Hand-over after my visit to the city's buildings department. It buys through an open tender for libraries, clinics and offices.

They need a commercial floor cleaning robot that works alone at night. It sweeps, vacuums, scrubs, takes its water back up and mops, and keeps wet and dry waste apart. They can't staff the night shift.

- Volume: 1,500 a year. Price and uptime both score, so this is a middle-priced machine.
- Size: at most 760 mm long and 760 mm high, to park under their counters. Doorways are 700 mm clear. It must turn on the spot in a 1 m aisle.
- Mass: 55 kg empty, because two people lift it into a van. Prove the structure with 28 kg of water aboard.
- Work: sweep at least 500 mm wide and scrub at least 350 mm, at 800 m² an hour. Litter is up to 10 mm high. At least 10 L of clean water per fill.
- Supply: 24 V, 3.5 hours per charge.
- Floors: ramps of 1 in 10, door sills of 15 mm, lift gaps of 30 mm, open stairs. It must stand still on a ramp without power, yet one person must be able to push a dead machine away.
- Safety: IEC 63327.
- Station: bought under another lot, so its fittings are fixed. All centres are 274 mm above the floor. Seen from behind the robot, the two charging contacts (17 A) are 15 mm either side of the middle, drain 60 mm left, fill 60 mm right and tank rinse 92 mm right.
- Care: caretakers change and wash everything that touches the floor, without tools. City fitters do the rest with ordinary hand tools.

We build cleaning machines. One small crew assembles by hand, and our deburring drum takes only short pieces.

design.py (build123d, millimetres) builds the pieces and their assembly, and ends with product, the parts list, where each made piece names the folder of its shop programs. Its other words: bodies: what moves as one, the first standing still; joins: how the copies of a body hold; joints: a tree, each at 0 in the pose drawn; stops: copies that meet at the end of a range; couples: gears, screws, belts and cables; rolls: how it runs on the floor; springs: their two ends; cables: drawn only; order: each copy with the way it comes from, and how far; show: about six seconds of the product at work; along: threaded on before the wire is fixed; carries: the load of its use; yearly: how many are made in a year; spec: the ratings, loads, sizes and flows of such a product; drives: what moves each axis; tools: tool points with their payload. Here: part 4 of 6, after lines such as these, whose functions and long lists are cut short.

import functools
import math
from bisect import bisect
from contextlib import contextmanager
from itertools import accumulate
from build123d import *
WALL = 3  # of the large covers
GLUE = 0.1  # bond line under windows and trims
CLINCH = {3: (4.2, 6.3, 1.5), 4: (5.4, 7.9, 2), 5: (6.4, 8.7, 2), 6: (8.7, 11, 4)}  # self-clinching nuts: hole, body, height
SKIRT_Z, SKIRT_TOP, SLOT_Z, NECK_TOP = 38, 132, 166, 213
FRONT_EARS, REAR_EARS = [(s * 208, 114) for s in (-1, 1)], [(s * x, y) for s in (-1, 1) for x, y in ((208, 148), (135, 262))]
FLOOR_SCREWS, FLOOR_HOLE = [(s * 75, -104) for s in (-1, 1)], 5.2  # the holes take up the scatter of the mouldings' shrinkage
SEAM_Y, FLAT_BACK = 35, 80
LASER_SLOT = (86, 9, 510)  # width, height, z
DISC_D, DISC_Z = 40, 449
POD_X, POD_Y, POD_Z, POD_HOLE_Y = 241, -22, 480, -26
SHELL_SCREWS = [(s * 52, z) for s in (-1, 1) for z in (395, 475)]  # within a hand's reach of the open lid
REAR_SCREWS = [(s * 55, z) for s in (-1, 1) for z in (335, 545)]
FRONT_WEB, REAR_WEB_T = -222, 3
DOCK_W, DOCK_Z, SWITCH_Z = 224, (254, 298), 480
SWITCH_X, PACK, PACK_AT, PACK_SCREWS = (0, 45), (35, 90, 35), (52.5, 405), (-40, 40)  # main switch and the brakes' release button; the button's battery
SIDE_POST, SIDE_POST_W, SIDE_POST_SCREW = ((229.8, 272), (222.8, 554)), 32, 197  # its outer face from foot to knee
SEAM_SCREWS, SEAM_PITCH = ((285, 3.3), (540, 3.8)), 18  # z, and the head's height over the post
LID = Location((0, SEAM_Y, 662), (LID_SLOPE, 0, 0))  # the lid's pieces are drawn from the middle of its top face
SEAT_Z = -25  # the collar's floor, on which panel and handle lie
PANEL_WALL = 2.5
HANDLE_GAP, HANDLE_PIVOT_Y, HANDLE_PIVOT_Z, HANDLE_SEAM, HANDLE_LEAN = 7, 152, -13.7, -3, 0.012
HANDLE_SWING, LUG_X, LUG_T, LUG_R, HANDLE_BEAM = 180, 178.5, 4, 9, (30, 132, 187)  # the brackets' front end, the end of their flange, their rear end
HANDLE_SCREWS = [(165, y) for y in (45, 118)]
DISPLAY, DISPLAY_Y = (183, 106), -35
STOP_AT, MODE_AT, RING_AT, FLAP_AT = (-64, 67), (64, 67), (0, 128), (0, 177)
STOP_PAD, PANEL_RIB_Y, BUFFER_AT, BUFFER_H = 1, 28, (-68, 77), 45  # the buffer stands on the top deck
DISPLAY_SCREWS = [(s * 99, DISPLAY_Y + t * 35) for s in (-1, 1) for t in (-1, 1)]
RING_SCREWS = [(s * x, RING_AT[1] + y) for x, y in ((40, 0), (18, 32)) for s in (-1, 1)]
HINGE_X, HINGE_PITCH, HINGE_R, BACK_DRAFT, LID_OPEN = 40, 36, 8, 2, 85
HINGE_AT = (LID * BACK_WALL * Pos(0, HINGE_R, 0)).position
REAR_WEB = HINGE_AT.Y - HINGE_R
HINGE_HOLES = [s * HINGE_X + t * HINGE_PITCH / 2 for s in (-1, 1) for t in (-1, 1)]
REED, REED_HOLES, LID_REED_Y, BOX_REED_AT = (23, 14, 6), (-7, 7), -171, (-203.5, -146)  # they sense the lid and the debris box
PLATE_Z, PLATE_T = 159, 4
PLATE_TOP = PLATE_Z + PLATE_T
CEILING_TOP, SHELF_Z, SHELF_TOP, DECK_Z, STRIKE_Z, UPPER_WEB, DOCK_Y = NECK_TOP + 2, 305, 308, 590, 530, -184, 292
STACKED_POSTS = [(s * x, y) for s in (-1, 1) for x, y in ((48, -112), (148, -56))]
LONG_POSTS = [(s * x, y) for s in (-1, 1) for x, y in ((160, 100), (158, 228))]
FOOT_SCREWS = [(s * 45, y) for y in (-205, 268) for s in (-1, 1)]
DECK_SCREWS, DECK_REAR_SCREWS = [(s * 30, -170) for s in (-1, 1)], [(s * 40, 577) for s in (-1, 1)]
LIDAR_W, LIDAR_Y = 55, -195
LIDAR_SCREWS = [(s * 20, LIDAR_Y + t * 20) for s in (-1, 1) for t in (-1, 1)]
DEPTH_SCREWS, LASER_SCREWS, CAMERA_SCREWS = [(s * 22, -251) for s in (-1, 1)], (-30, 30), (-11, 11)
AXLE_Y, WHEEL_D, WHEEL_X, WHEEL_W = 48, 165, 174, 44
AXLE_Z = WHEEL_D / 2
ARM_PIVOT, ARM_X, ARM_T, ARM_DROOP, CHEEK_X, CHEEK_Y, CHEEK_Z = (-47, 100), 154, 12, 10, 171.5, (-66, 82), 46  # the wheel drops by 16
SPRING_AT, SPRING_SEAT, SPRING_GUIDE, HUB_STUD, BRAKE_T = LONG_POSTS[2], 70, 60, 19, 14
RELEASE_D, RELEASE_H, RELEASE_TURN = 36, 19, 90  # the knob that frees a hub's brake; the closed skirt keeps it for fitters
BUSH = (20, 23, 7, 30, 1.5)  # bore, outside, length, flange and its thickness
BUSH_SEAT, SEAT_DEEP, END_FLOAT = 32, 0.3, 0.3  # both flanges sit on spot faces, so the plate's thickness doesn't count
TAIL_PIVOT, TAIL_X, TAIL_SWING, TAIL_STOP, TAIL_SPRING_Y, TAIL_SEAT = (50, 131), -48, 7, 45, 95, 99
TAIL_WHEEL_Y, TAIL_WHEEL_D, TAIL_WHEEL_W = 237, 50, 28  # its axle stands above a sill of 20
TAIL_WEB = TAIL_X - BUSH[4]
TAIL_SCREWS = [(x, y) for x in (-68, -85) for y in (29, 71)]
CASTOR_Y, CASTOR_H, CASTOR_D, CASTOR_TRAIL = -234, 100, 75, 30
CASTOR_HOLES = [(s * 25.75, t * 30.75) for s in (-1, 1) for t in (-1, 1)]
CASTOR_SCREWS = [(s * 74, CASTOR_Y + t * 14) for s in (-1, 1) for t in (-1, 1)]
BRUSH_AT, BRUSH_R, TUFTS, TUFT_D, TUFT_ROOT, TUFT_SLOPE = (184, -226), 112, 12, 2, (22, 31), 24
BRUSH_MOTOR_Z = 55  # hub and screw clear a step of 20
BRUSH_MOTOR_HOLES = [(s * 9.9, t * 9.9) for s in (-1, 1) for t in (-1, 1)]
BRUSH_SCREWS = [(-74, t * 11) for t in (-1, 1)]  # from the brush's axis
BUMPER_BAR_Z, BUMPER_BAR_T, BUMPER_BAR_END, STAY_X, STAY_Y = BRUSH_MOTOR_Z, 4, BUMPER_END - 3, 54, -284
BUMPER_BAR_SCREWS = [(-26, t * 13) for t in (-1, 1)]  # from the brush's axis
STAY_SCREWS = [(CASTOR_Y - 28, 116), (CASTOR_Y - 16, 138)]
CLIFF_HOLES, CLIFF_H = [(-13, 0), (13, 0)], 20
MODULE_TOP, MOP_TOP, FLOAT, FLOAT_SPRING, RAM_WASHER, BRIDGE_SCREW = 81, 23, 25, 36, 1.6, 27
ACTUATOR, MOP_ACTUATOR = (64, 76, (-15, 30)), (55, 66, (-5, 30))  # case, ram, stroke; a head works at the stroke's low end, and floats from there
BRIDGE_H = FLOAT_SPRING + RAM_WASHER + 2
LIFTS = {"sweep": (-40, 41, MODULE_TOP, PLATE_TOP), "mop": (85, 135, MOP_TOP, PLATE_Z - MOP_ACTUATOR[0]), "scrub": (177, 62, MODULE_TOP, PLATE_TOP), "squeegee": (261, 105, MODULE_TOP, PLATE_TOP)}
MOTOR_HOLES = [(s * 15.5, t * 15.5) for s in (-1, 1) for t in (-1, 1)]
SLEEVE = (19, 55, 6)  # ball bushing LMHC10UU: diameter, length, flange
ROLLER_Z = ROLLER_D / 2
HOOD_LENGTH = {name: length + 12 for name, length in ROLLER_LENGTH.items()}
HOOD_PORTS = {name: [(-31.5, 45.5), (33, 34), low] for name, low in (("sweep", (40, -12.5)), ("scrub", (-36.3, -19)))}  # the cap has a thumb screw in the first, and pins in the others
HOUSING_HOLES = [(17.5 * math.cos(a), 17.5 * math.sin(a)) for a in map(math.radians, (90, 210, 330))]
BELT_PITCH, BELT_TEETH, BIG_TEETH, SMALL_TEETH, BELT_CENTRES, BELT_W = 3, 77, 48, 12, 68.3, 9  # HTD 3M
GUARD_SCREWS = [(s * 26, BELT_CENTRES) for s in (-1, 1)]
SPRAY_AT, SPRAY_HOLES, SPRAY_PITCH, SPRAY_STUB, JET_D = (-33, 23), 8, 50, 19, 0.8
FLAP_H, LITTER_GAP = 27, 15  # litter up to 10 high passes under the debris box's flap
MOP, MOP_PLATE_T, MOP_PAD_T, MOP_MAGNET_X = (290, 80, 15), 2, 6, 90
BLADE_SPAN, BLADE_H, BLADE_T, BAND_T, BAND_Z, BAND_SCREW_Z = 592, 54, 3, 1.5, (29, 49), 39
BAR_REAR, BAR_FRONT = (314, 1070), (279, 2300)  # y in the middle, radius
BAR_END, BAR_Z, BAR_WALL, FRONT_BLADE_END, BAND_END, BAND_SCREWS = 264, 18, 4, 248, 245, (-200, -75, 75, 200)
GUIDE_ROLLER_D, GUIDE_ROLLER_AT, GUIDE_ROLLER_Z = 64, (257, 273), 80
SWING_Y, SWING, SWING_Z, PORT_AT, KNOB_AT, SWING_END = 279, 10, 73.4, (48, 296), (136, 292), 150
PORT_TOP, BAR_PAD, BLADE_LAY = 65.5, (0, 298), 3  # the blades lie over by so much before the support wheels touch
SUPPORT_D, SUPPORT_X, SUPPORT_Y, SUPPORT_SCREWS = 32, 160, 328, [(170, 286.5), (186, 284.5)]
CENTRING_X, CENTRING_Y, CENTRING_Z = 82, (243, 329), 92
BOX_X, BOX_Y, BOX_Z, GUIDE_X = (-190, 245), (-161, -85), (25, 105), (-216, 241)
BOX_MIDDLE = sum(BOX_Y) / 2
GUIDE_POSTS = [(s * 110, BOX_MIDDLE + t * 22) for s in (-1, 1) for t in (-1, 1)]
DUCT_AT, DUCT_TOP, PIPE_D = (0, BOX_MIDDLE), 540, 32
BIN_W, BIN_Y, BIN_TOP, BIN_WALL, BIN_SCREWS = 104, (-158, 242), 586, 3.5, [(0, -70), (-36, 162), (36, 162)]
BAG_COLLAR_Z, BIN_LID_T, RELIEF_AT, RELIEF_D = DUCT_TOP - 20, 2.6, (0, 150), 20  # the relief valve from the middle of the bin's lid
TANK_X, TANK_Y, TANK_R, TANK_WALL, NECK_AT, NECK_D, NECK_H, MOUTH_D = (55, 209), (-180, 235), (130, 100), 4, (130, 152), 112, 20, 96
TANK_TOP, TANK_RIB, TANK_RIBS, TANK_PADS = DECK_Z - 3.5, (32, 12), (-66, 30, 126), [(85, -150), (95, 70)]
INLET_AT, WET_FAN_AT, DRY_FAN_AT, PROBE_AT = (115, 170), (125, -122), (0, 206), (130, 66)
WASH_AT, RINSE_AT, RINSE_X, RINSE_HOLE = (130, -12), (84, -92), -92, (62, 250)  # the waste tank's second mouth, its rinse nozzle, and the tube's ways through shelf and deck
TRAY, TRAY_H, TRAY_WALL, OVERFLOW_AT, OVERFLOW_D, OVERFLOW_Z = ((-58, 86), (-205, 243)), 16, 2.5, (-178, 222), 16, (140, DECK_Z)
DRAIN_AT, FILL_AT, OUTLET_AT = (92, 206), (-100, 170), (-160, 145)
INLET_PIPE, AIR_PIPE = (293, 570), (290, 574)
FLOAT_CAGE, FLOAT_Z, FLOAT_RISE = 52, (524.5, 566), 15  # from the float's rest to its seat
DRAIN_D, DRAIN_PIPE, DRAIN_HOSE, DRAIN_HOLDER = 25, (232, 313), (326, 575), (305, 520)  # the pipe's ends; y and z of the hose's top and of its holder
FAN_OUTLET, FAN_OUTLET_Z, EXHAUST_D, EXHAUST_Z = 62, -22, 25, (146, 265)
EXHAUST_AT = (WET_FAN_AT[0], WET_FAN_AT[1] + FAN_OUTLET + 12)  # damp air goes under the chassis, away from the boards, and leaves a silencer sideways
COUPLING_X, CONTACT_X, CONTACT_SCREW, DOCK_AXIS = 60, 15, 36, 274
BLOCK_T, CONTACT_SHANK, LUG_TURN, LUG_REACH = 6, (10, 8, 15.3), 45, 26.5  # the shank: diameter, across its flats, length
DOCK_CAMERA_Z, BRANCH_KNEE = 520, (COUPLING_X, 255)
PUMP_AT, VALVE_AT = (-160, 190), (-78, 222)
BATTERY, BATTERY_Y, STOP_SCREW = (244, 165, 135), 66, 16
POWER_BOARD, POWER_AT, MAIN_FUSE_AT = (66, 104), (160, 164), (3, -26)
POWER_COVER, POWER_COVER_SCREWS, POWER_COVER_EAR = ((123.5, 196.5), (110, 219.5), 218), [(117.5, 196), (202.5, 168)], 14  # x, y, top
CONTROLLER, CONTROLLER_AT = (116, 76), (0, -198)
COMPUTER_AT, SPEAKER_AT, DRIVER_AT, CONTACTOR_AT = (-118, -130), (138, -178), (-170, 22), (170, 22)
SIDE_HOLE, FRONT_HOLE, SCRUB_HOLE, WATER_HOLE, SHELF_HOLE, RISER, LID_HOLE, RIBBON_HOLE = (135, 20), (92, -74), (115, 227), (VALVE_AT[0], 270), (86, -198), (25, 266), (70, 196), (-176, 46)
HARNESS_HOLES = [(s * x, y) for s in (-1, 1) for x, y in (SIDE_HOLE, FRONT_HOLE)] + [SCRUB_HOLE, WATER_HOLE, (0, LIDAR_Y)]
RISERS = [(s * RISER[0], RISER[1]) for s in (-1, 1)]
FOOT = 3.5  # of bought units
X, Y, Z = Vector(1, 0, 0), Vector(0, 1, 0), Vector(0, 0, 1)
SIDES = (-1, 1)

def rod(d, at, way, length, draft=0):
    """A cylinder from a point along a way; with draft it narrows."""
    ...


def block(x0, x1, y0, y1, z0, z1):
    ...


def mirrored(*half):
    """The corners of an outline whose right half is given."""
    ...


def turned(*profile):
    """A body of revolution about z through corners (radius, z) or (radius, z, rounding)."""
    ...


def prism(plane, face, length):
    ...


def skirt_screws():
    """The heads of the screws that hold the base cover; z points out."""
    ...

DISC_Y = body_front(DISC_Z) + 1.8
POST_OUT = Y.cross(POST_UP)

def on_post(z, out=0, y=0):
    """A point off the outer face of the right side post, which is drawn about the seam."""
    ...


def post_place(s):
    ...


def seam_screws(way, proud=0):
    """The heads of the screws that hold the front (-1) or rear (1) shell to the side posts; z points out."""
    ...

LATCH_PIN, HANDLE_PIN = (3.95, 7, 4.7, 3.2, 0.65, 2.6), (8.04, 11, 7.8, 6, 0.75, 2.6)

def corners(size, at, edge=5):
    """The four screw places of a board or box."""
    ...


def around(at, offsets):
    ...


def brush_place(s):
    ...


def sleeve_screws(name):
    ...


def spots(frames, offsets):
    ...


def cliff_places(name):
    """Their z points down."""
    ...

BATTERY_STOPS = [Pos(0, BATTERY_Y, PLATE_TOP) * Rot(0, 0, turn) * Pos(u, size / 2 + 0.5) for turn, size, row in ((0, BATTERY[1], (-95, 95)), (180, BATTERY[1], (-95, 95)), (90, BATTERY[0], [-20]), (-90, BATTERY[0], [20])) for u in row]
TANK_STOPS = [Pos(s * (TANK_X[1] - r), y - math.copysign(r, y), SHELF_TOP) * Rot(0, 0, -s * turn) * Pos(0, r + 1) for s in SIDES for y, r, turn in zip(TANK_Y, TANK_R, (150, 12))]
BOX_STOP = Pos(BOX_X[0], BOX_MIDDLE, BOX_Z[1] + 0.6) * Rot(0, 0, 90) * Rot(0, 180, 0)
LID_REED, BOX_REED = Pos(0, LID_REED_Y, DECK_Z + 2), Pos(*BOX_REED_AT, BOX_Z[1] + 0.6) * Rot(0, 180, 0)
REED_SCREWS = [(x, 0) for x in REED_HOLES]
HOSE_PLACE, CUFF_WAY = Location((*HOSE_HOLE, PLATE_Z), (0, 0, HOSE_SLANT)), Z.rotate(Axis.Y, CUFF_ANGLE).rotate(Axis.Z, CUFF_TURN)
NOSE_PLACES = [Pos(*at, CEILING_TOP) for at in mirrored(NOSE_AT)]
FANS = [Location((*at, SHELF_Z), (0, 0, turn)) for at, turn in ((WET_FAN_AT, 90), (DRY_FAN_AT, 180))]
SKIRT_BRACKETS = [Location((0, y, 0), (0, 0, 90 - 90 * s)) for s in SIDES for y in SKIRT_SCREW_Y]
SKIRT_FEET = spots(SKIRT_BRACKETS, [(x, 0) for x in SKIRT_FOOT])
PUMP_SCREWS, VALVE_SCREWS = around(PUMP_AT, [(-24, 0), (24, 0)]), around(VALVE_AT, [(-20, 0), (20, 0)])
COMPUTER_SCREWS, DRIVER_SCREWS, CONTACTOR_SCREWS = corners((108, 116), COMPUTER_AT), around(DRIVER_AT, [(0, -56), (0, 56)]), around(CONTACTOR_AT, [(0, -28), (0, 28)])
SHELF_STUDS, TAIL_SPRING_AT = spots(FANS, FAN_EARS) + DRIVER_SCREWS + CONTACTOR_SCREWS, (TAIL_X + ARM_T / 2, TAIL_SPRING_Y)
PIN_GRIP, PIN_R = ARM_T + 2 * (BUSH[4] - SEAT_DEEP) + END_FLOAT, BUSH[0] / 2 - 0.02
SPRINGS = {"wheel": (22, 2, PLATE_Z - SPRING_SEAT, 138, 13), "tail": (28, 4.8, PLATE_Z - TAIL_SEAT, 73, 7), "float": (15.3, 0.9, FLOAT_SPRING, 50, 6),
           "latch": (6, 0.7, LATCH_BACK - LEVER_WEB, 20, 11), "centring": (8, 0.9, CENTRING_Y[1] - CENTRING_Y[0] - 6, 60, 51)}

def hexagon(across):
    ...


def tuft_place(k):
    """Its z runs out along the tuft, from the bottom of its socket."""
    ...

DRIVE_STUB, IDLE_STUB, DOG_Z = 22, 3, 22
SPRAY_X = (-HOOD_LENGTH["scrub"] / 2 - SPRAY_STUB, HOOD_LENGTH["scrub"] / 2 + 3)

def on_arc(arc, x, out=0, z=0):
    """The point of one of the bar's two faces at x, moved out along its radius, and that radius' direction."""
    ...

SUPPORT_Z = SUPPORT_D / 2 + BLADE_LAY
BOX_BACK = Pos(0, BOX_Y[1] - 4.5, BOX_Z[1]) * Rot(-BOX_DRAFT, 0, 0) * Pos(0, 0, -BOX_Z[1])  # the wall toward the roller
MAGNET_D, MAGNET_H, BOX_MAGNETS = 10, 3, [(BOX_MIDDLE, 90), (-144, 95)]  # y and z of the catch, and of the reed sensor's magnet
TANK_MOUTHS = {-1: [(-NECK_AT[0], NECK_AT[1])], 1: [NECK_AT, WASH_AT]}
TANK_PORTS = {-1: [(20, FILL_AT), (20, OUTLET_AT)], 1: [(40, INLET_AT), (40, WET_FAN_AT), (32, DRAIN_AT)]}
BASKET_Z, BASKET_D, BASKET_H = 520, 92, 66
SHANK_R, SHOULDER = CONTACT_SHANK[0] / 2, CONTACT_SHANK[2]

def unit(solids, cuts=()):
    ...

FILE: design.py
def flanged_bush():
    bore, outside, length, flange, t = BUSH
    return unit([turned((bore / 2, -t), (flange / 2, -t), (flange / 2, 0), (outside / 2, 0), (outside / 2, length - t), (bore / 2, length - t))])


def clinch_nut(d):
    shank, body, tall = CLINCH[d]
    return unit([turned((d / 2, -0.9), (shank / 2, -0.9), (shank / 2, 0), (body / 2, 0), (body / 2, tall), (d / 2, tall))])


def nut(d, across, tall):
    return unit([prism(Plane.XY, hexagon(across), tall)], [rod(d, (0, 0, 0), Z, tall)])


def e_clip(groove, outside, t):
    return unit([rod(outside, (0, 0, 0), Z, t)], [rod(groove, (0, 0, 0), Z, t), block(0, outside, -0.42 * groove, 0.42 * groove, 0, t)])


def standoff(length, stud=0):
    """M5, 8 across flats; without a stud it is tapped at both ends."""
    body, thread = prism(Plane.XY, hexagon(8), length), turned((0, 0), (2.8, 0), (2.5, 0.3), (2.5, 12), (0, 12))
    top = Plane((0, 0, length), z_dir=-Z) * thread
    return unit([body, rod(5, (0, 0, 0), -Z, stud)], [top]) if stud else unit([body], [top, thread])


def make_spring_guide():
    """It is the nut of a long post, and keeps the wheel's spring off the tyre."""
    return unit([prism(Plane.XY, hexagon(13), SPRING_GUIDE) & turned((0, 0), (8, 0), (8, SPRING_GUIDE - 4), (5.5, SPRING_GUIDE), (0, SPRING_GUIDE))], [rod(6, (0, 0, 0), Z, 14)])


def make_lid_buffer():
    """It takes a blow on the stop button from the collar's floor to the deck."""
    return unit([turned((0, 9), (2, 9), (2, 0), (10, 0), (10, BUFFER_H, 1), (0, BUFFER_H))])


def shoulder_screw(length):
    """8 across, with M6; the shoulder's end bears on z = 0."""
    return unit([turned((0, -11), (3, -11), (3, 0), (4, 0), (4, length), (6.5, length), (6.5, length + 5.5), (0, length + 5.5))], [prism(Plane.XY.offset(length + 2.2), hexagon(4), 3.3)])


def thumb_screw(length):
    return unit([turned((0, -length), (2, -length), (2, 0), (4, 0), (4, 6), (8, 6), (8, 9.5), (0, 9.5))])


def screw(name):
    """A standard screw by its name; its head bears on z = 0."""
    kind, size = name.split()
    d, length = map(float, size.lstrip("M").split("x"))
    r = d / 2
    if kind == "ISO4026":
        return unit([rod(d, (0, 0, 0), -Z, length)], [prism(Plane.XY.offset(-d / 2), hexagon(r), d / 2)])
    head = {"ISO7380": [(r, 0), (0.95 * d, 0), (0.95 * d, 0.12 * d), (0.75 * d, 0.38 * d), (0.4 * d, 0.55 * d)], "ISO4762": [(r, 0), (0.75 * d + 0.5, 0), (0.75 * d + 0.5, d)],
            "ISO10642": [(r, -0.62 * d), (1.12 * d, 0)], "TAPPING": [(r, 0), (0.95 * d, 0), (0.95 * d, 0.48 * d), (0.62 * d, 0.8 * d)]}[kind]
    tip = [(0, -length), (0.2 * r, -length), (r, 0.8 * d - length)] if kind == "TAPPING" else [(0, -length), (0.78 * r, -length), (r, 0.12 * d - length)]
    return unit([turned(*tip, *head, (0, head[-1][1]))], [prism(Plane.XY.offset(head[-1][1] - 0.35 * d), hexagon(0.6 * d), 0.35 * d)])


# ---------------------------------------------------------------- putting it together

PLACES, BODIES, ORDER = {}, {"frame": []}, [[]]
JOINS, JOINTS, STOPS, COUPLES, DRIVES, COILS = [], [], [], [], [], []
HOME = Location()
SCREWS = {"Screw M3x6": "ISO7380 M3x6", "Screw M3x8": "ISO7380 M3x8", "Screw M3x10": "ISO7380 M3x10", "Screw M4x6": "ISO7380 M4x6", "Screw M4x8": "ISO7380 M4x8",  # those in tapped holes get threadlocker
          "Screw M4x10": "ISO7380 M4x10", "Screw M4x12": "ISO7380 M4x12", "Screw M4x16": "ISO7380 M4x16", "Screw M4x20": "ISO7380 M4x20",
          "Screw M5x8": "ISO7380 M5x8", "Screw M5x12": "ISO7380 M5x12", "Screw M8x20": "ISO7380 M8x20",
          "Cap screw M5x8": "ISO4762 M5x8", "Cap screw M5x12": "ISO4762 M5x12", "Cap screw M6x12": "ISO4762 M6x12",
          "Sunk screw M3x8": "ISO10642 M3x8", "Sunk screw M3x10": "ISO10642 M3x10", "Sunk screw M4x8": "ISO10642 M4x8", "Sunk screw M5x12": "ISO10642 M5x12",
          "Sunk screw M5x16": "ISO10642 M5x16", "Sunk screw M6x16": "ISO10642 M6x16", "Sunk screw M6x20": "ISO10642 M6x20", "Set screw": "ISO4026 M3x5",
          "Display screw": "TAPPING 2.9x6.5", "Board screw": "TAPPING 2.9x8", "Paddle screw": "TAPPING 2.9x9.5", "Panel screw": "TAPPING 3.5x13", "Shell screw": "TAPPING 4.2x16"}


def xyz(v):
    return [round(u, 4) for u in Vector(v)]


def point(frame, *at):
    return xyz((frame * Pos(*at)).position)


def along(frame, way):
    return (frame * Pos(way)).position - frame.position


def facing(at, way):
    """A place whose z points along a way; where that is level, its y points up."""
    return Plane(at, x_dir=Z.cross(way) if abs(way.Z) < 0.9 else X, z_dir=way).location


def on(z, places):
    return [(*at, z) for at in places]


def copy(name, place=HOME, body="frame"):
    PLACES.setdefault(name, []).append(place)
    BODIES.setdefault(body, []).append(f"{name}-{len(PLACES[name])}")
    return BODIES[body][-1]


def put(copies, way=None, travel=0, **words):
    ORDER[-1].append({"put": list(copies), **({"from": xyz(way), "travel": travel} if way else {}), **words})
    return copies


def fit(name, place=HOME, way=None, travel=60, body="frame", **words):
    """One copy, and its step in the order."""
    return put([copy(name, place, body)], way, travel, **words)[0]


def fasten(name, places, way, body="frame", frame=HOME, travel=24):
    """Screws, nuts or washers that bear at the places; they come from the way."""
    return put([copy(name, frame * facing(at, way), body) for at in places], along(frame, way), travel)


@contextmanager
def aside(name, way=None, travel=0, **words):
    """What is built as a group, and then put in as one."""
    ORDER.append([])
    yield
    steps = ORDER.pop()
    ORDER[-1].append({"group": name, "steps": steps})
    put(["@" + name], way, travel, **words)


def join(kind, first, *others):
    JOINS.extend([first, other, kind] for other in others)


def clinch(sheet, d, places, way, body="frame", frame=HOME):
    """Self-clinching nuts, whose bodies stand off the sheet toward the way."""
    join("press", sheet, *fasten(f"Clinch nut M{d}", places, way, body, frame, 8))


def joint(name, kind, base, at, axis, span=None, stops=(), **words):
    """The body that it moves has its name; stops: the two copies that meet at each end of its range."""
    JOINTS.append({"name": name, "type": kind, "on": base, "moves": name, "at": xyz(at), "axis": xyz(axis), **({"range": span} if span else {}), **words})
    STOPS.extend({"joint": name, "at": end, "between": pair} for end, pair in zip(span or (), stops) if pair)


def drive(name, by, rated, peak, speed, brake=False):
    DRIVES.append({"joint": name, "by": list(by), "rated": rated, "peak": peak, "speed": speed, "brake": brake})


def spring(kind, at, way, first, second, come=None, travel=60):
    """A coil spring from a point of the first body, along a way, to the second."""
    name = fit(f"{kind.capitalize()} spring", facing(at, way), come, travel, first)
    COILS.append({"copy": name, "from": [first, xyz(at)], "to": [second, xyz(Vector(at) + way * SPRINGS[kind][2])]})


SIDE_NAMES = {-1: "left", 1: "right"}


def fit_reed_sensor(place):
    fit("Reed sensor", place, along(place, Z), 20)
    fasten("Screw M3x10", on(REED[2], REED_SCREWS), Z, frame=place)


def build_chassis():
    plate = fit("Chassis plate")
    join("press", plate, *put([copy("Harness grommet", Pos(*at, PLATE_Z)) for at in HARNESS_HOLES], -Z, 10))
    join("press", plate, fit("Overflow grommet", facing((*OVERFLOW_AT, PLATE_TOP), -Z), Z, 10), fit("Hose guard", HOSE_PLACE, -Z, 10))
    put([copy("Long post", Pos(*at, PLATE_TOP)) for at in LONG_POSTS], Z, 30)
    fasten("Spring guide", on(PLATE_Z, LONG_POSTS[::2]), -Z)
    fasten("Lock nut M6", on(PLATE_Z, LONG_POSTS[1::2]), -Z)
    fit_cliff_sensors(cliff_places("tail"), "Cliff sensor")
    put([copy("Short standoff", Pos(*at, PLATE_TOP)) for at in STACKED_POSTS], Z, 20)
    fasten("Screw M5x12", on(PLATE_Z, STACKED_POSTS), -Z)
    fasten("Sunk screw M6x16", [(*TAIL_SPRING_AT, PLATE_TOP)], Z)
    fasten("Lock nut M6", [(*TAIL_SPRING_AT, PLATE_Z)], -Z)
    fit("Lidar", Pos(0, LIDAR_Y, PLATE_TOP), Z)
    fasten("Screw M3x8", on(PLATE_Z, LIDAR_SCREWS), -Z)
    fit("Depth camera", Pos(0, DEPTH_SCREWS[0][1], PLATE_Z), -Z)
    fasten("Sunk screw M3x8", on(PLATE_TOP, DEPTH_SCREWS), Z)
    put([copy("Skirt bracket", place) for place in SKIRT_BRACKETS], -Z, 60)
    fasten("Screw M4x6", on(PLATE_Z - 3, SKIRT_FEET), -Z)
    with aside("box guide", -Z, 80):
        guide = fit("Box guide", Pos(0, BOX_MIDDLE, BOX_Z[1]))
        put([copy("Short standoff", Pos(*at, BOX_Z[1] + 4)) for at in GUIDE_POSTS], Z, 20)
        fasten("Sunk screw M5x12", on(BOX_Z[1] + 0.6, GUIDE_POSTS), -Z)
        fit("Stop bracket", BOX_STOP, -Z, 20)
        fasten("Screw M4x12", [(0, STOP_SCREW, 3)], Z, frame=BOX_STOP)
        fasten("Lock nut M4", [(0, STOP_SCREW, -3.4)], -Z, frame=BOX_STOP)
        fit_reed_sensor(BOX_REED)
    fasten("Sunk screw M5x12", on(PLATE_TOP, GUIDE_POSTS), Z)
    return plate, guide


def build_lifts():
    for name, (y, x, top, case_z) in LIFTS.items():
        put([copy("Guide sleeve", Pos(s * x, y, PLATE_TOP)) for s in SIDES], Z, 40)
        fasten("Screw M4x10", on(PLATE_TOP + SLEEVE[2], sleeve_screws(name)), Z, travel=30)
        lift, hung, ram_z = f"{name} lift", case_z < PLATE_Z, top + BRIDGE_H - 2
        piece, (*_, stroke) = ("Mop actuator", MOP_ACTUATOR) if hung else ("Actuator", ACTUATOR)
        case, ram = put([copy(f"{piece} case", Pos(0, y, case_z)), copy(f"{piece} ram", Pos(0, y, ram_z), lift)], -Z if hung else Z, 70)
        fasten(*(("Sunk screw M3x8", on(PLATE_TOP, around((0, y), MOTOR_HOLES)), Z) if hung else ("Screw M3x8", on(PLATE_Z, around((0, y), MOTOR_HOLES)), -Z)))
        joint(lift, "slide", "frame", (0, y, ram_z), Z, list(stroke))
        drive(lift, (case, ram), 200, 300, 10, True)  # no brake: its lead screw locks itself


def fit_cliff_sensors(places, piece):
    for place in places:
        fit(piece, place, along(place, Z), 30)
        fasten("Screw M4x8", on(FOOT, CLIFF_HOLES), Z, frame=place)


def build_castor():
    top = Pos(0, CASTOR_Y, CASTOR_H)
    axle = (0, CASTOR_Y + CASTOR_TRAIL, CASTOR_D / 2)
    with aside("castor", -Z, 80):
        fit("Castor bracket", Pos(0, CASTOR_Y, 0))
        put([copy("Castor plate", top), copy("Castor fork", top, "castor swivel"), copy("Castor wheel", facing(axle, X), "castor wheel")], -Z, 40)
        fasten("Screw M8x20", on(4, CASTOR_HOLES), Z, frame=top)
        for at in on(-2.5, CASTOR_HOLES):
            put([copy("Lock nut M8", top * facing(at, -Z))], path=[[0, 0, -14], [math.copysign(20, at[0]), math.copysign(40, at[1]), 0]])
        for s in SIDES:
            fit("Bumper stay", facing((s * (STAY_X + 2) - 2, 0, 0), X), X * s, 50)
            fasten("Screw M5x8", [(s * (STAY_X + 4), *at) for at in STAY_SCREWS], X * s)
    fasten("Sunk screw M5x16", on(PLATE_TOP, CASTOR_SCREWS), Z)
    fasten("Lock nut M5", on(PLATE_Z - 4, CASTOR_SCREWS), -Z, travel=12)
    joint("castor swivel", "hinge", "frame", top.position, Z)
    joint("castor wheel", "hinge", "castor swivel", axle, X)


def build_brush_drive(s):
    name, place = f"{SIDE_NAMES[s]} brush", brush_place(s)
    face = place * Pos(0, 0, BRUSH_MOTOR_Z)
    with aside(f"{name} drive", -Z, 80):
        fit("Brush bracket", place)
        motor = put([copy("Brush motor", face), copy("Brush shaft", face, name)], Z, 40)
        fasten("Screw M3x8", on(-3, BRUSH_MOTOR_HOLES), -Z, frame=face)
    fasten("Sunk screw M5x16", on(PLATE_TOP, BRUSH_SCREWS), Z, frame=place)
    fasten("Lock nut M5", on(PLATE_Z - 3, BRUSH_SCREWS), -Z, frame=place, travel=12)
    joint(name, "hinge", "frame", face.position, -Z * s)
    drive(name, motor, 0.9, 2.5, 720)


def build_bumper_bar():
    fit("Bumper bar", HOME, -Y, 100)
    fasten("Screw M5x8", on(BRUSH_MOTOR_Z - 3, spots(map(brush_place, SIDES), BUMPER_BAR_SCREWS)), -Z)
    fit_cliff_sensors(cliff_places("corner"), "Cliff sensor")


def build_side_brush(s):
    name, place = f"{SIDE_NAMES[s]} brush", brush_place(s)
    with aside(name, -Z, 40):
        hub = fit("Brush hub", place, body=name)
        for k in range(TUFTS):
            join("glue", hub, fit("Tuft", place * tuft_place(k), along(place * tuft_place(k), Z), 20, name))
    fasten("Thumb screw", [(0, 0, BRUSH_MOTOR_Z - 24.5)], -Z, name, place)


def build_wheel(s, plate):
    arm, wheel, release, out = f"{SIDE_NAMES[s]} arm", f"{SIDE_NAMES[s]} wheel", f"{SIDE_NAMES[s]} brake release", X * s
    pivot, axle = lambda x: (s * x, *ARM_PIVOT), lambda x: (s * x, AXLE_Y, AXLE_Z)
    spring("wheel", (s * SPRING_AT[0], SPRING_AT[1], PLATE_Z), -Z, "frame", arm, -Z, 60)
    with aside(arm, -Z, 90):
        lever = fit("Wheel arm", facing(pivot(ARM_X + ARM_T * (s < 0)), X), body=arm)
        join("press", lever, fit("Arm bush", facing(pivot(ARM_X + SEAT_DEEP), out), -out, 12, arm), fit("Arm bush", facing(pivot(ARM_X + ARM_T - SEAT_DEEP), -out), out, 12, arm))
    fit("Arm pin", facing(pivot(CHEEK_X - PLATE_T - PIN_GRIP), out), -out, 40)
    fasten("Lock nut M12", [pivot(CHEEK_X)], out)
    with aside(wheel, out, 60):  # the arm is levered up against its spring, until the shaft enters the slot
        motor = put([copy("Hub stator", facing(axle(ARM_X + ARM_T), out), arm), copy("Hub rotor", facing(axle(WHEEL_X), out), wheel), copy("Hub tyre", facing(axle(WHEEL_X), out), wheel),
                     copy("Hub brake", facing(axle(WHEEL_X), out), arm), copy("Hub release", facing(axle(WHEEL_X), out), release)])
    fasten("Washer M12", [axle(ARM_X)], -out, arm)
    fasten("Lock nut M12", [axle(ARM_X - 2.5)], -out, arm)
    joint(arm, "hinge", "frame", pivot(ARM_X), X, [-ARM_DROOP, 0], [[motor[0], plate]] * 2)
    joint(wheel, "hinge", arm, axle(WHEEL_X), X)
    joint(release, "hinge", arm, axle(WHEEL_X), out, [0, RELEASE_TURN], holds_by=motor[3:])
    drive(wheel, motor[:2], 5, 13, 696, True)


def build_tail():
    """The arm is pinned hanging, with its spring free, and is then levered up to take its stop screw."""
    pivot = lambda x: (x, *TAIL_PIVOT)
    bracket = fit("Tail bracket", HOME, -Z, 60)
    fasten("Sunk screw M5x16", on(PLATE_TOP, TAIL_SCREWS), Z)
    fasten("Lock nut M5", on(PLATE_Z - 4, TAIL_SCREWS), -Z, travel=12)
    spring("tail", (*TAIL_SPRING_AT, PLATE_Z), -Z, "frame", "tail arm", -Z, 30)
    with aside("tail arm", -Z, 170):
        arm = fit("Tail arm", facing((TAIL_X, 0, 0), X), body="tail arm")
        join("press", arm, *[fit("Arm bush", facing(pivot(x), X * s), -X * s, 12, "tail arm") for x, s in ((TAIL_X + SEAT_DEEP, 1), (TAIL_X + ARM_T - SEAT_DEEP, -1))])
    fit("Arm pin", facing(pivot(TAIL_WEB + PIN_GRIP), -X), X, 40)
    fasten("Lock nut M12", [pivot(TAIL_WEB - 4)], -X)
    stop = fasten("Shoulder screw 6", [Vector(pivot(TAIL_X)) - Z * TAIL_STOP], -X, "tail arm")[0]
    joint("tail arm", "hinge", "frame", pivot(TAIL_X), X, [0, TAIL_SWING], [[stop, bracket]] * 2)


def fit_tail_wheel():
    axle = (TAIL_X + ARM_T, TAIL_WHEEL_Y, TAIL_WHEEL_D / 2)
    fit("Tail wheel", facing(Vector(axle) + X, X), -Z, 60, "tail wheel")
    fasten("Shoulder screw 30", [axle], X, "tail arm", travel=50)
    joint("tail wheel", "hinge", "tail arm", axle, X)


def hang_bridge(name):
    """The bridge slides on the ram. The screw that holds its washer centres the float spring, and ends the float."""
    y, _, top, _ = LIFTS[name]
    lift, module, seat = f"{name} lift", f"{name} float", (0, y, top + FLOAT_SPRING)
    with aside(f"{name} bridge", -Z, 20):
        bridge = fit("Lift bridge", Pos(0, y, top), body=module)
        clinch(bridge, 4, [(s * BRIDGE_SCREW, y, top + 2) for s in SIDES], Z, module)
    washer = fit("Ram washer", Pos(seat), -Z, 45, lift)
    head = fasten("Cap screw M6x12", [seat], -Z, lift, travel=50)[0]
    spring("float", (0, y, top), Z, module, lift, -Z, 40)
    return [bridge, washer], head


def fit_peg(name):
    """A screw's head centres the float spring on the module."""
    y, _, top, _ = LIFTS[name]
    return fasten("Cap screw M5x8", [(0, y, top)], Z, f"{name} float")[0]


def fit_rods(name, wall, screw_name="Screw M5x12"):
    y, x, top, _ = LIFTS[name]
    put([copy("Mop rod" if name == "mop" else "Guide rod", Pos(s * x, y, top), f"{name} float") for s in SIDES], Z, 20)
    return fasten(screw_name, [(s * x, y, top - wall) for s in SIDES], -Z, f"{name} float")


def fix_module(name, hanger, head, peg, wall, screw_name):
    """Two screws, reached from below, hold the module to its bridge."""
    y, _, top, _ = LIFTS[name]
    fasten(screw_name, [(s * BRIDGE_SCREW, y, top - wall) for s in SIDES], -Z, f"{name} float")
    joint(f"{name} float", "slide", f"{name} lift", (0, y, top), Z, [0, FLOAT], [hanger, [peg, head]])

def build_roller_end(name, s):
    """An end plate with its bearing housing and stub."""
    deck, roller_body, out = f"{name} float", f"{name} roller", X * s
    axis = Vector(s * HOOD_LENGTH[name] / 2, LIFTS[name][0], ROLLER_Z)
    inward = facing(axis, -out)
    housing = fit("Bearing housing", inward, body=deck)
    shaft = fit("Drive stub" if s < 0 else "Idle stub", inward, -out, 40, roller_body)
    join("press", shaft, fit("Cross pin", inward * facing((-12, 0, DOG_Z), X), along(inward, X), 30, roller_body))
    for z in (5, 0):
        outer, inner = put([copy("Bearing outer ring", inward * Pos(0, 0, z), deck), copy("Bearing inner ring", inward * Pos(0, 0, z), roller_body)], out, 40)
        join("press", housing, outer)
        join("press", shaft, inner)
    fit("Stub clip", inward * Pos(0, 0, -1), along(inward, -X), 20, roller_body)
    plate = fit("Drive plate" if s < 0 else "Cap plate", facing(axis - X * 3 * (s < 0), X), out, 30, deck)
    fasten("Sunk screw M3x8", on(-3, HOUSING_HOLES), -Z, deck, inward)
    return plate, shaft


def build_deck(name):
    y, half = LIFTS[name][0], HOOD_LENGTH[name] / 2
    deck, roller_body, motor_body = f"{name} float", f"{name} roller", f"{name} motor"
    axis = lambda x, up=0: (x, y, ROLLER_Z + up)
    hanger, head = hang_bridge(name)
    with aside(f"{name} deck", -Z, 130):
        hood_copy = fit(f"{name.capitalize()} hood", Pos(axis(0)), body=deck)
        fit_rods(name, 5)
        peg = fit_peg(name)
        with aside(f"{name} drive end", -X, 40):
            plate, _ = build_roller_end(name, -1)
            motor = put([copy("Roller motor", facing(axis(-half, BELT_CENTRES), X), deck), copy("Roller motor shaft", facing(axis(-half, BELT_CENTRES), X), motor_body)], X, 40)
            fasten("Screw M3x8", on(-3, MOTOR_HOLES), -Z, deck, facing(axis(-half, BELT_CENTRES), X))
            pulleys = []
            for piece, up, bore, body in (("Small pulley", BELT_CENTRES, 5, motor_body), ("Big pulley", 0, 10, roller_body)):
                place = facing(axis(-half - 10, up), -X)
                pulleys.append(fit(piece, place, -X, 30, body))
                fasten("Set screw", [(bore / 2 + 5, 0, 9)], X, body, place)
            belt = fit("Belt", facing(axis(-half - 10), -X), body=deck, in_place="wound")  # it is laid on both pulleys and slid on with them
            fit("Belt guard", facing(axis(-half - 3), -X), -X, 30, deck)
            fasten("Screw M3x6", on(2, GUARD_SCREWS), Z, deck, facing(axis(-half - 3), -X), 30)
        fasten("Screw M4x12", on(-3, HOOD_PORTS[name]), -Z, deck, facing(axis(-half), X), 30)
        join("press", hood_copy, *fasten("Dowel pin", on(-10, HOOD_PORTS[name][1:]), Z, deck, facing(axis(half), X)))
        if name == "sweep":
            join("glue", hood_copy, fit("Sweep flap", facing((0, y + 44.5 + GLUE, FLAP_H / 2), Y), Y, 10, deck))
        else:
            join("press", hood_copy, fit("Splash flap", Pos(axis(0)), X, 2 * half + 30, deck))
            line = Pos(0, y + SPRAY_AT[0], ROLLER_Z + SPRAY_AT[1])
            tube = fit("Spray tube", line, -X, 2 * half + 30, deck)
            join("glue", plate, tube)
            join("press", tube, fit("Tube plug", line * facing((SPRAY_X[1], 0, 0), X), X, 20, deck), fit("Spray elbow", line * Pos(SPRAY_X[0], 0, 0), -X, 20, deck))
    fix_module(name, hanger, head, peg, 5, "Screw M4x10")
    # Cap and roller are changed by hand from the right, with the robot standing; the sweeper's go through the debris box's door.
    off_the_stub = [[23, 0, 0], [0, BOX_MIDDLE - y, 0], [360, 0, 0]] if name == "sweep" else [[500, 0, 0]]
    with aside(f"{name} brush", path=off_the_stub):
        brush = fit(f"{name.capitalize()} roller", facing(axis(0), X), body=roller_body)
        join("weld", brush, *[fit("Roller plug", facing(axis(s * half), -X * s), X * s, 30, roller_body) for s in SIDES])
    with aside(f"{name} cap", path=off_the_stub):
        build_roller_end(name, 1)
    fasten("Thumb screw", on(3, HOOD_PORTS[name][:1]), Z, deck, facing(axis(half), X), 12)
    joint(roller_body, "hinge", deck, axis(0), X)
    joint(motor_body, "hinge", deck, axis(0, BELT_CENTRES), X)
    COUPLES.append({"follows": motor_body, "drive": roller_body, "between": pulleys, "belt": belt})
    drive(roller_body, motor, 0.78, 2, 4500)


def build_mop():
    """To change the pad, mop and scrubbing deck are raised. Pressed down by its tongue, the plate drops off the magnets; it is drawn back
    behind the tyre and out to the right. A fresh one is pushed in the same way, and the carrier is lowered onto it."""
    hanger, head = hang_bridge("mop")
    y, raised = LIFTS["mop"][0], MOP_ACTUATOR[2][1]
    with aside("mop", -Z, 180):
        carrier = fit("Mop carrier", Pos(0, y, MOP_TOP), body="mop float")
        magnets = put([copy("Magnet", Pos(s * MOP_MAGNET_X, y, MOP_TOP - MOP[2]), "mop float") for s in SIDES], -Z, 10)
        join("glue", carrier, *magnets)
        fit_rods("mop", 2)
        peg = fit_peg("mop")
        fasten("Lock nut M5", [(0, y, MOP_TOP - 2)], -Z, "mop float")
    fix_module("mop", hanger, head, peg, 2, "Screw M4x6")
    with aside("mop plate", path=[[0, 0, -raised], [0, 65, 0], [420, 0, 0]]):
        plate = fit("Mop plate", Pos(0, y, MOP_PAD_T), body="mop float")
        join("glue", plate, fit("Mop pad", Pos(0, y, 0), -Z, 10, "mop float"))
    join("magnet", plate, *magnets)  # they hold it with about 36 N


def build_squeegee():
    module, swing = "squeegee float", "squeegee swing"
    hanger, head = hang_bridge("squeegee")
    with aside("squeegee hanger", -Z, 130):
        fit("Squeegee carrier", body=module)
        peg = fit_peg("squeegee")
        rod_screws = fit_rods("squeegee", 3, "Cap screw M5x12")
        fasten("Thrust washer", [(0, SWING_Y, MODULE_TOP - 3)], -Z, module)
        plate = fit("Swing plate", HOME, -Z, 30, swing)
        fasten("Thin washer", [(0, SWING_Y, SWING_Z)], -Z, module)
        fasten("Shoulder screw 6", [(0, SWING_Y, MODULE_TOP - 3)], -Z, module)
        fasten("Lock nut M6", [(0, SWING_Y, MODULE_TOP)], Z, module)
        for s in SIDES:
            spring("centring", (s * CENTRING_X, CENTRING_Y[0] + 3, CENTRING_Z), Y, module, swing, Z, 20)
    fix_module("squeegee", hanger, head, peg, 3, "Sunk screw M4x8")
    with aside("squeegee", Y, 90):
        bar = fit("Squeegee bar", body=swing)
        join("press", bar, fit("Hose elbow", Pos(*PORT_AT, PORT_TOP), Z, 20, swing))
        for arc, way, side in ((BAR_REAR, 1, "Rear"), (BAR_FRONT, -1, "Front")):
            fit(f"{side} blade", HOME, Y * way, 20, swing)
            fit(f"{side} band", HOME, Y * way, 20, swing)
            for x in BAND_SCREWS:
                at, radius = on_arc(arc, x, way * (BLADE_T + BAND_T), BAND_SCREW_Z)
                fasten("Flat thumb screw", [at], radius * way, swing)
        for s in SIDES:
            name, hub = f"{SIDE_NAMES[s]} guide roller", (s * GUIDE_ROLLER_AT[0], GUIDE_ROLLER_AT[1], GUIDE_ROLLER_Z)
            with aside(name, Z, 30):
                wheel = fit("Guide roller", Pos(hub), body=name)
                fasten("Shoulder screw 6", [hub], Z, swing, travel=30)
                join("weld", wheel, fit("Roller cap", Pos(hub) * Pos(0, 0, 12), Z, 10, name))
            joint(name, "hinge", swing, hub, Z)
            name, hub = f"{SIDE_NAMES[s]} support wheel", (s * SUPPORT_X, SUPPORT_Y, SUPPORT_Z)
            fit(f"Support bracket {SIDE_NAMES[s]}", HOME, Y, 60, swing)
            fasten("Screw M5x12", [(s * x, y, SWING_Z + 3) for x, y in SUPPORT_SCREWS], Z, swing)
            fit("Support wheel", facing(hub, X * s), X * s, 20, name)
            fasten("Shoulder screw 12", [hub], X * s, swing, travel=30)
            fasten("Lock nut M6", [Vector(hub) - X * 3 * s], -X * s, swing)
            joint(name, "hinge", swing, hub, X)
    fasten("Star knob", [(s * KNOB_AT[0], KNOB_AT[1], SWING_Z + 3) for s in SIDES], Z, swing, travel=20)
    joint(swing, "hinge", module, (0, SWING_Y, SWING_Z), Z, [-SWING, SWING], [[plate, rod_screws[1]], [plate, rod_screws[0]]])


def fit_board(name, size, at, z, screw_name):
    fit(name, Pos(*at, z + 4), Z, 160)
    fasten(screw_name, on(z + 5.6, corners(size, at)), Z, travel=160)


def fit_stops(places):
    put([copy("Stop bracket", place) for place in places], Z, 60)
    fasten("Screw M4x8", on(places[0].position.Z + 3, spots(places, [(0, STOP_SCREW)])), Z)


def build_base_cover():
    with aside("base cover", -Y, 460):
        cover = fit("Base cover")
        for s, side in SIDE_NAMES.items():
            strip = fit(f"Light strip {side}", HOME, -Y, 30)
            join("glue", strip, cover, fit(f"Lamp tape {side}", HOME, Y, 30))
        join("glue", cover, fit("Depth window", HOME, -Y, 30), fit("Ribbon switch", HOME, -Y, 160), fit("Bumper", HOME, -Y, 160))
    for place in skirt_screws():
        fasten("Sunk screw M3x8", [(0, 0, 0)], Z, frame=place)


def build_base(guide):
    fit("Neck", HOME, Z, 200)
    fasten("Screw M4x8", on(SLOT_Z, FRONT_EARS + FLOOR_SCREWS), Z, travel=60)
    fit("Tail cover", HOME, Y, 220)
    fasten("Screw M4x8", on(SLOT_Z, REAR_EARS), Z, travel=60)
    fasten("Board spacer", on(PLATE_TOP, corners(POWER_BOARD, POWER_AT)), Z, travel=160)
    fit_board("Power board", POWER_BOARD, POWER_AT, PLATE_TOP, "Screw M3x10")
    fit("Power cover", HOME, Z, 80)
    fasten("Screw M4x6", on(PLATE_TOP + 2.2, POWER_COVER_SCREWS), Z, travel=60)
    fit_stops(BATTERY_STOPS)
    put([copy("Pump", Pos(*PUMP_AT, PLATE_TOP)), copy("Water valve", Pos(*VALVE_AT, PLATE_TOP))], Z, 160)
    fasten("Screw M4x8", on(PLATE_TOP + FOOT, PUMP_SCREWS + VALVE_SCREWS), Z)
    with aside("electronics", Z, 110):
        plate = fit("Electronics plate")
        clinch(plate, 3, on(NECK_TOP, COMPUTER_SCREWS), -Z)
        clinch(plate, 4, on(NECK_TOP, spots(NOSE_PLACES, CLIFF_HOLES)), -Z)
        fit_cliff_sensors(NOSE_PLACES, "Nose sensor")
        join("press", plate, *put([copy("Clinch standoff", Pos(*at, NECK_TOP)) for at in corners(CONTROLLER, CONTROLLER_AT)], -Z, 8))
        fit_board("Controller board", CONTROLLER, CONTROLLER_AT, CEILING_TOP, "Screw M3x6")
        fit("Computer", Pos(*COMPUTER_AT, CEILING_TOP), Z, 30)
        fasten("Screw M3x6", on(CEILING_TOP + 2, COMPUTER_SCREWS), Z)
        join("glue", plate, fit("Speaker", Pos(*SPEAKER_AT, CEILING_TOP), Z, 20))
    fasten("Upper standoff", on(CEILING_TOP, STACKED_POSTS), Z, travel=30)
    join("glue", guide, fit("Dust duct", Pos(*DUCT_AT, BOX_Z[1] + 1), Z, 220))


def riser_grommets(z, places=RISERS):
    return put([copy("Riser grommet", facing(at, -Z)) for at in on(z, places)], Z, 12)


def lug_place(s):
    """Its x runs down and to the right, along the lead."""
    return Plane((s * CONTACT_X, DOCK_Y + BLOCK_T - SHOULDER - 1.6, DOCK_AXIS), x_dir=X.rotate(Axis.Y, LUG_TURN), z_dir=-Y).location


def build_contacts(dock):
    fit("Contact block", dock, Y, 20)
    fit("Contact block", dock * Pos(0, 0, -3 - BLOCK_T), -Y, 20)
    fasten("Screw M4x20", [(s * CONTACT_SCREW, 0, BLOCK_T) for s in SIDES], Z, frame=dock)
    fasten("Lock nut M4", [(s * CONTACT_SCREW, 0, -3 - BLOCK_T) for s in SIDES], -Z, frame=dock, travel=8)
    put([copy("Charging contact", dock * facing((s * CONTACT_X, 0, BLOCK_T), -Z)) for s in SIDES], Y, 34)
    for s in SIDES:
        lug = lug_place(s)
        fit("Contact washer", lug * Pos(0, 0, -1.6), -Y, 14)
        put([copy("Ring lug", lug), copy("Lug sleeve", lug)], -Y, 12)
        fit("Spring washer", lug * Pos(0, 0, 1), -Y, 11)
        fit("Lock nut M6", lug * Pos(0, 0, 2.6), -Y, 9)


def build_shelf():
    under = lambda at: facing((*at, SHELF_Z), -Z)
    with aside("shelf", Z, 270):
        shelf = fit("Tank shelf")
        join("press", shelf, fit("Harness grommet", facing((*SHELF_HOLE, SHELF_TOP), -Z), Z, 10), *riser_grommets(SHELF_TOP, [(RINSE_X, RINSE_HOLE[1])]))
        dock = facing((0, DOCK_Y, DOCK_AXIS), Y)
        clinch(shelf, 4, on(SHELF_Z, BIN_SCREWS + spots(TANK_STOPS, [(0, STOP_SCREW)])), -Z)
        clinch(shelf, 5, on(SHELF_Z, FOOT_SCREWS), -Z)
        for s in SIDES:
            clinch(shelf, 3, [on_post(SEAM_SCREWS[0][0], 0, t * SEAM_PITCH / 2) - POST_OUT * 5 for t in SIDES], -POST_OUT, frame=post_place(s))
        join("press", shelf, *put([copy("Clinch stud", facing(at, -Z)) for at in on(SHELF_TOP, SHELF_STUDS)], Z, 14))
        fit_stops(TANK_STOPS)
        build_contacts(dock)
        blowers = put([copy("Blower", place) for place in FANS] + [copy("Wheel driver", under(DRIVER_AT)), copy("Contactor", under(CONTACTOR_AT))], -Z, 70)
        fasten("Lock nut M4", on(SHELF_Z - FOOT, SHELF_STUDS), -Z)
        elbow = fit("Exhaust elbow", Pos(*EXHAUST_AT, SHELF_Z + FAN_OUTLET_Z), Y, 14)
        exhaust = fit("Exhaust pipe", Pos(*EXHAUST_AT, EXHAUST_Z[0]), -Z, 20)
        join("press", elbow, blowers[0], exhaust)
        fasten("Rinse coupling", [(RINSE_X, DOCK_Y, DOCK_AXIS)], Y, travel=30)
        fasten("Panel nut M20", [(RINSE_X, DOCK_Y - 3, DOCK_AXIS)], -Y, travel=20)
        fasten("Dock coupling", [(s * COUPLING_X, 0, 0) for s in SIDES], Z, frame=dock, travel=30)
        fasten("Panel nut M20", [(s * COUPLING_X, 0, -3) for s in SIDES], -Z, frame=dock, travel=20)
    fasten("Sunk screw M5x12", on(SHELF_TOP, STACKED_POSTS + LONG_POSTS), Z)
    join("press", exhaust, fit("Exhaust silencer", Pos(*EXHAUST_AT, EXHAUST_Z[0]), -Z, 20))
    fit("Battery", Pos(0, BATTERY_Y, PLATE_TOP), Z, 160)
    with aside("front upright", Z, 40):
        clinch(fit("Front upright"), 4, on(DECK_Z - 2, DECK_SCREWS), -Z)
        put([copy("Line laser", Pos(0, FRONT_WEB, LASER_SLOT[2])), copy("Front camera", Pos(0, FRONT_WEB, DISC_Z))], -Y, 20)
        fasten("Screw M3x8", [(x, FRONT_WEB + 2, z) for places, z in ((LASER_SCREWS, LASER_SLOT[2]), (CAMERA_SCREWS, DISC_Z)) for x in places], Y)
    fasten("Screw M5x8", on(SHELF_TOP + 2, FOOT_SCREWS[:2]), Z)
    with aside("rear upright", Z, 40):
        rear = fit("Rear upright")
        clinch(rear, 4, [(x, REAR_WEB - REAR_WEB_T, z) for x, z in REAR_SCREWS], -Y)
        clinch(rear, 6, [(x, REAR_WEB - REAR_WEB_T, HINGE_AT.Z - HINGE_PITCH / 2) for x in HINGE_HOLES], -Y)
        fasten("Main switch", [(SWITCH_X[0], REAR_WEB, SWITCH_Z)], Y, travel=30)
        fasten("Release button", [(SWITCH_X[1], REAR_WEB, SWITCH_Z)], Y, travel=30)
        fasten("Panel nut M19", [(x, REAR_WEB - REAR_WEB_T, SWITCH_Z) for x in SWITCH_X], -Y)
        fit("Dock camera", Pos(0, REAR_WEB - REAR_WEB_T, DOCK_CAMERA_Z), -Y, 20)
        fasten("Screw M3x8", [(x, REAR_WEB, DOCK_CAMERA_Z) for x in CAMERA_SCREWS], Y)
    fasten("Screw M5x8", on(SHELF_TOP + REAR_WEB_T, FOOT_SCREWS[2:]), Z)
    join("press", rear, *riser_grommets(SHELF_TOP + REAR_WEB_T))
    fit("Release battery", Pos(PACK_AT[0], REAR_WEB - REAR_WEB_T, PACK_AT[1]), -Y, 20)
    fasten("Screw M3x8", [(PACK_AT[0], REAR_WEB, PACK_AT[1] + u) for u in PACK_SCREWS], Y)
    return rear


def build_front_shell():
    with aside("front shell", -Y, 320):
        shell = fit("Front shell")
        join("glue", shell, fit("Laser window", HOME, -Y, 20), fit("Camera bezel", Location((0, DISC_Y - GLUE, DISC_Z), (90, 0, 0)), -Y, 20))
        for s, side in SIDE_NAMES.items():
            pod = fit(f"Side pod {side}", HOME, X * s, 20)
            join("glue", pod, shell, fit("Side sensor", Pos(0, 0, POD_Z) * Rot(0, 90 - 90 * s, 0) * Pos(0, 0, -POD_Z), X * s, 30))
    fasten("Shell screw", [(x, FRONT_WEB + 2, z) for x, z in SHELL_SCREWS], Y)


def close_body(drain):
    """The rear shell goes on last, when every hose and lead has been joined through the open back."""
    for s in SIDES:
        fit("Side post", post_place(s), Y, 40)
        fasten("Screw M4x8", [(s * SIDE_POST_SCREW, SEAM_Y, DECK_Z + 4)], Z)
    fit("Rear shell", HOME, Y, 300)
    fasten("Screw M4x8", [(x, REAR_WEB + 2.5, z) for x, z in REAR_SCREWS], Y, travel=30)
    for way in SIDES:
        for place in seam_screws(way):
            fasten("Sunk screw M3x10" if place.position.Z < SHELF_Z else "Sunk screw M3x8", [(0, 0, 0)], Z, frame=place)
    x, y = DRAIN_AT[0], DRAIN_HOSE[0]
    fit("Hose holder", Pos(x, y, DRAIN_HOLDER[1]), Y, 20)
    fasten("Panel screw", [(x, DRAIN_HOLDER[0] + 2.5, DRAIN_HOLDER[1])], Y, travel=40)
    with aside("drain hose", Y, 50):
        hose = fit("Drain hose", Pos(x, y, DOCK_AXIS))
        join("clamp", hose, fit("Hose clip", facing((x, DRAIN_PIPE[1] - 4, DOCK_AXIS), -Y), -Y, 20))
    join("press", hose, drain)


def build_tank(s):
    name = "Clean tank" if s < 0 else "Waste tank"
    with aside(name.lower(), Z, 360):
        vessel = fit(name)
        for d, at in TANK_PORTS[s]:
            port = fit({20: "Elbow seal", 32: "Drain seal", 40: "Pipe seal"}[d], Pos(*at, SHELF_TOP), -Z, 20)
            join("press", vessel, port)
            if d == 20:
                join("press", port, fit("Outlet elbow" if at == OUTLET_AT else "Tank elbow", Location((*at, SHELF_TOP), (0, 0, 90 * (at == OUTLET_AT))), -Z, 20))
            elif d == 40:
                pipe_copy = fit("Standpipe", Pos(*at, (INLET_PIPE if at == INLET_AT else AIR_PIPE)[0]), -Z, 290)
                join("press", port, pipe_copy)
                if at == INLET_AT:
                    join("rests", fit("Basket", Pos(*NECK_AT, BASKET_Z), Z, 100), pipe_copy)
                    join("press", pipe_copy, fit("Hose cuff", facing((*at, INLET_PIPE[0]), -Z), -Z, 20))
        probe = (s * PROBE_AT[0], PROBE_AT[1], TANK_TOP)
        join("press", fit("Probe seal", facing(probe, -Z), Z, 20), vessel, fit("Level probe", Pos(probe), Z, 280))
        if s > 0:
            seal = fit("Float seal", facing((*WET_FAN_AT, TANK_TOP), -Z), Z, 20)
            valve = put([copy("Float cage", Pos(WET_FAN_AT)), copy("Float ring", Pos(WET_FAN_AT), "float valve")], Z, 80)
            join("press", seal, vessel, valve[0])
            joint("float valve", "slide", "frame", (*WET_FAN_AT, FLOAT_Z[0]), Z, [0, FLOAT_RISE], [valve] * 2, holds_by="load")
    return vessel


def build_drain():
    elbow = fit("Drain elbow", Pos(*DRAIN_AT, SHELF_TOP), path=[[0, 0, -42], [110, 130, 0]])
    join("press", elbow, "Drain seal-1")
    drain = fit("Drain pipe", facing((DRAIN_AT[0], DRAIN_PIPE[0], DOCK_AXIS), Y), Y, 90)
    join("glue", elbow, drain)
    return drain


def build_vessels():
    pad = fit("Battery pad", Pos(0, BATTERY_Y, PLATE_TOP + BATTERY[2]), Z, 20)  # sticky side up: the dust bin holds the battery down by it
    with aside("dust bin", Z, 360):
        dust_bin = fit("Dust bin")
        seals = [fit("Pipe seal", Pos(*at, SHELF_TOP), -Z, 20) for at in (DUCT_AT, DRY_FAN_AT)]
        join("press", dust_bin, *seals)
    join("glue", dust_bin, pad)
    fasten("Sealing washer", on(SHELF_TOP + BIN_WALL, BIN_SCREWS), Z)
    fasten("Screw M4x10", on(SHELF_TOP + BIN_WALL + 0.8, BIN_SCREWS), Z)
    join("press", seals[1], fit("Dust filter", Pos(*DRY_FAN_AT, SHELF_TOP), Z, 340))
    join("press", "Dust duct-1", seals[0], fit("Dust bag", HOME, Z, 320))
    tanks = {s: build_tank(s) for s in SIDES}
    rinse_seal = fit("Elbow seal", facing((*RINSE_AT, TANK_TOP), -Z), Z, 20)
    join("press", tanks[1], rinse_seal)
    pads = fasten("Tank pad", [(s * x, y, TANK_TOP) for s in SIDES for x, y in TANK_PADS], Z)  # sticky side up: the deck holds the tanks down by them
    pads += fasten("Neck seal", on(TANK_TOP, TANK_MOUTHS[-1] + TANK_MOUTHS[1]), Z, travel=40)
    with aside("top deck", Z, 80):
        deck = fit("Top deck")
        clinch(deck, 4, [(x, REAR_WEB - REAR_WEB_T - 2, z) for x, z in DECK_REAR_SCREWS], -Y)
        clinch(deck, 4, [(s * SIDE_POST_SCREW, SEAM_Y, DECK_Z) for s in SIDES], -Z)
        join("press", deck, *riser_grommets(DECK_Z + 2, RISERS + [RINSE_HOLE]))
        fit("Lid buffer", Pos(*BUFFER_AT, DECK_Z + 2), Z, 20)
        fasten("Screw M4x8", [(*BUFFER_AT, DECK_Z)], -Z)
    join("glue", deck, *pads)
    fasten("Screw M4x6", on(DECK_Z + 2, DECK_SCREWS), Z)
    fit_reed_sensor(LID_REED)
    fasten("Screw M4x8", [(x, REAR_WEB, z) for x, z in DECK_REAR_SCREWS], Y)
    with aside("bin lid", Z, 60):
        mouth = Pos(0, sum(BIN_Y) / 2, BIN_TOP)
        lid = fit("Bin lid", mouth)
        tape = fit("Bin seal", mouth, -Z, 20)
        join("glue", lid, tape)
        join("press", lid, fit("Relief valve", mouth * Pos(RELIEF_AT), Z, 20))
    join("press", dust_bin, tape)
    overflow = fit("Overflow pipe", Pos(*OVERFLOW_AT, OVERFLOW_Z[0]), Z, 480)
    join("press", overflow, "Overflow grommet-1")
    join("press", fit("Spill tray", HOME, Z, 40), overflow, tanks[-1])
    join("press", fit("Rinse nozzle", Pos(*RINSE_AT, TANK_TOP), Z, 60), rinse_seal)
    for s, vessel in tanks.items():
        join("press", vessel, *[fit("Tank cap", Pos(*at, TANK_TOP + NECK_H), Z, 40) for at in TANK_MOUTHS[s]])


def build_debris_box():
    with aside("debris box", X, 450):
        box, back = fit("Debris box", body="debris box"), along(BOX_BACK, Y)
        magnets = put([copy("Magnet", facing((BOX_X[0], *at), X), "debris box") for at in BOX_MAGNETS], -X, 10)
        join("glue", box, *magnets)
        join("glue", box, *[fit(name, BOX_BACK * facing((0, GLUE, z), Y), back, 10, "debris box") for name, z in (("Box seal", 0), ("Sweep flap", FLAP_H / 2 + LITTER_GAP))])
    joint("debris box", "slide", "frame", (0, BOX_MIDDLE, BOX_Z[1]), X, [0, 440], [[magnets[0], "Stop bracket-1"]], comes_out=True)  # the magnet keeps it in, with about 18 N


def build_panel():
    """The lid's top, with display and keys."""
    up, at = along(LID, Z), lambda spot, z=0: LID * Pos(*spot, z)
    panel = fit("Lid panel", LID, body="lid")
    display = fit("Display", at((0, DISPLAY_Y)), -up, 30, "lid")
    fasten("Display screw", on(-9, DISPLAY_SCREWS), -Z, "lid", LID)
    glass = fit("Display glass", at((0, DISPLAY_Y)), up, 10, "lid")
    join("glue", glass, display)  # bonded all over, so that a touch reaches the sensor
    join("glue", panel, glass, fit("Light ring", at(RING_AT), up, 10, "lid"))
    with aside("ring board", -up, 40):
        ring_board = fit("Ring board", at(RING_AT, -11.6), body="lid")
        tact = put([copy("Tact switch", at(RING_AT, -10), "lid"), copy("Tact plunger", at(RING_AT, -10), "start key")], up, 10)
        join("solder", ring_board, tact[0])
        join("glue", tact[1], fit("Ring cap", at(RING_AT), up, 10, "start key"))
    joint("start key", "slide", "lid", at(RING_AT).position, -up, [0, 0.3], holds_by=tact)  # it keeps no setting: the switch's own spring returns it
    fasten("Board screw", on(-11.6, RING_SCREWS), -Z, "lid", LID)
    join("press", panel, fit("Port flap", at(FLAP_AT), up, 10, "lid"))
    fit("Stop disc", at(STOP_AT, -1), up, 10, "lid")
    stop = put([copy("Stop body", at(STOP_AT), "lid"), copy("Stop head", at(STOP_AT), "stop button")], up, 40)
    fasten("Panel nut M16", [(*STOP_AT, -PANEL_WALL - STOP_PAD)], -Z, "lid", LID, 34)
    joint("stop button", "slide", "lid", at(STOP_AT).position, -up, [0, 4], holds_by=stop)
    mode = put([copy("Mode body", at(MODE_AT, -0.6), "lid"), copy("Mode lamp", at(MODE_AT, -0.6), "lid"), copy("Mode key", at(MODE_AT, -0.6), "mode key")], up, 40)
    fasten("Panel nut M19", [(*MODE_AT, -PANEL_WALL)], -Z, "lid", LID, 34)
    joint("mode key", "slide", "lid", at(MODE_AT).position, -up, [0, 2.5], holds_by=mode[::2])  # its own spring returns it too


def build_handle():
    up = along(LID, Z)
    brackets = {s: fit(f"Handle bracket {side}", LID, -up, 60, "lid") for s, side in SIDE_NAMES.items()}
    fasten("Screw M4x16", on(SEAT_Z, mirrored(*HANDLE_SCREWS)), Z, "lid", LID)
    fasten("Lock nut M4", on(SEAT_Z - WALL - LUG_T, mirrored(*HANDLE_SCREWS)), -Z, "lid", LID)
    handle = fit("Handle", LID, up, 40, "handle")
    for s, bracket in brackets.items():
        pin = LID * facing((s * LUG_X, HANDLE_PIVOT_Y, HANDLE_PIVOT_Z), X * s)
        join("press", bracket, fit("Handle pin", pin, -X * s, 20, "lid"))
        fit("Handle clip", pin * Location((0, 0, HANDLE_PIN[2]), (0, 0, 90)), -up, 50, "lid")
    return handle
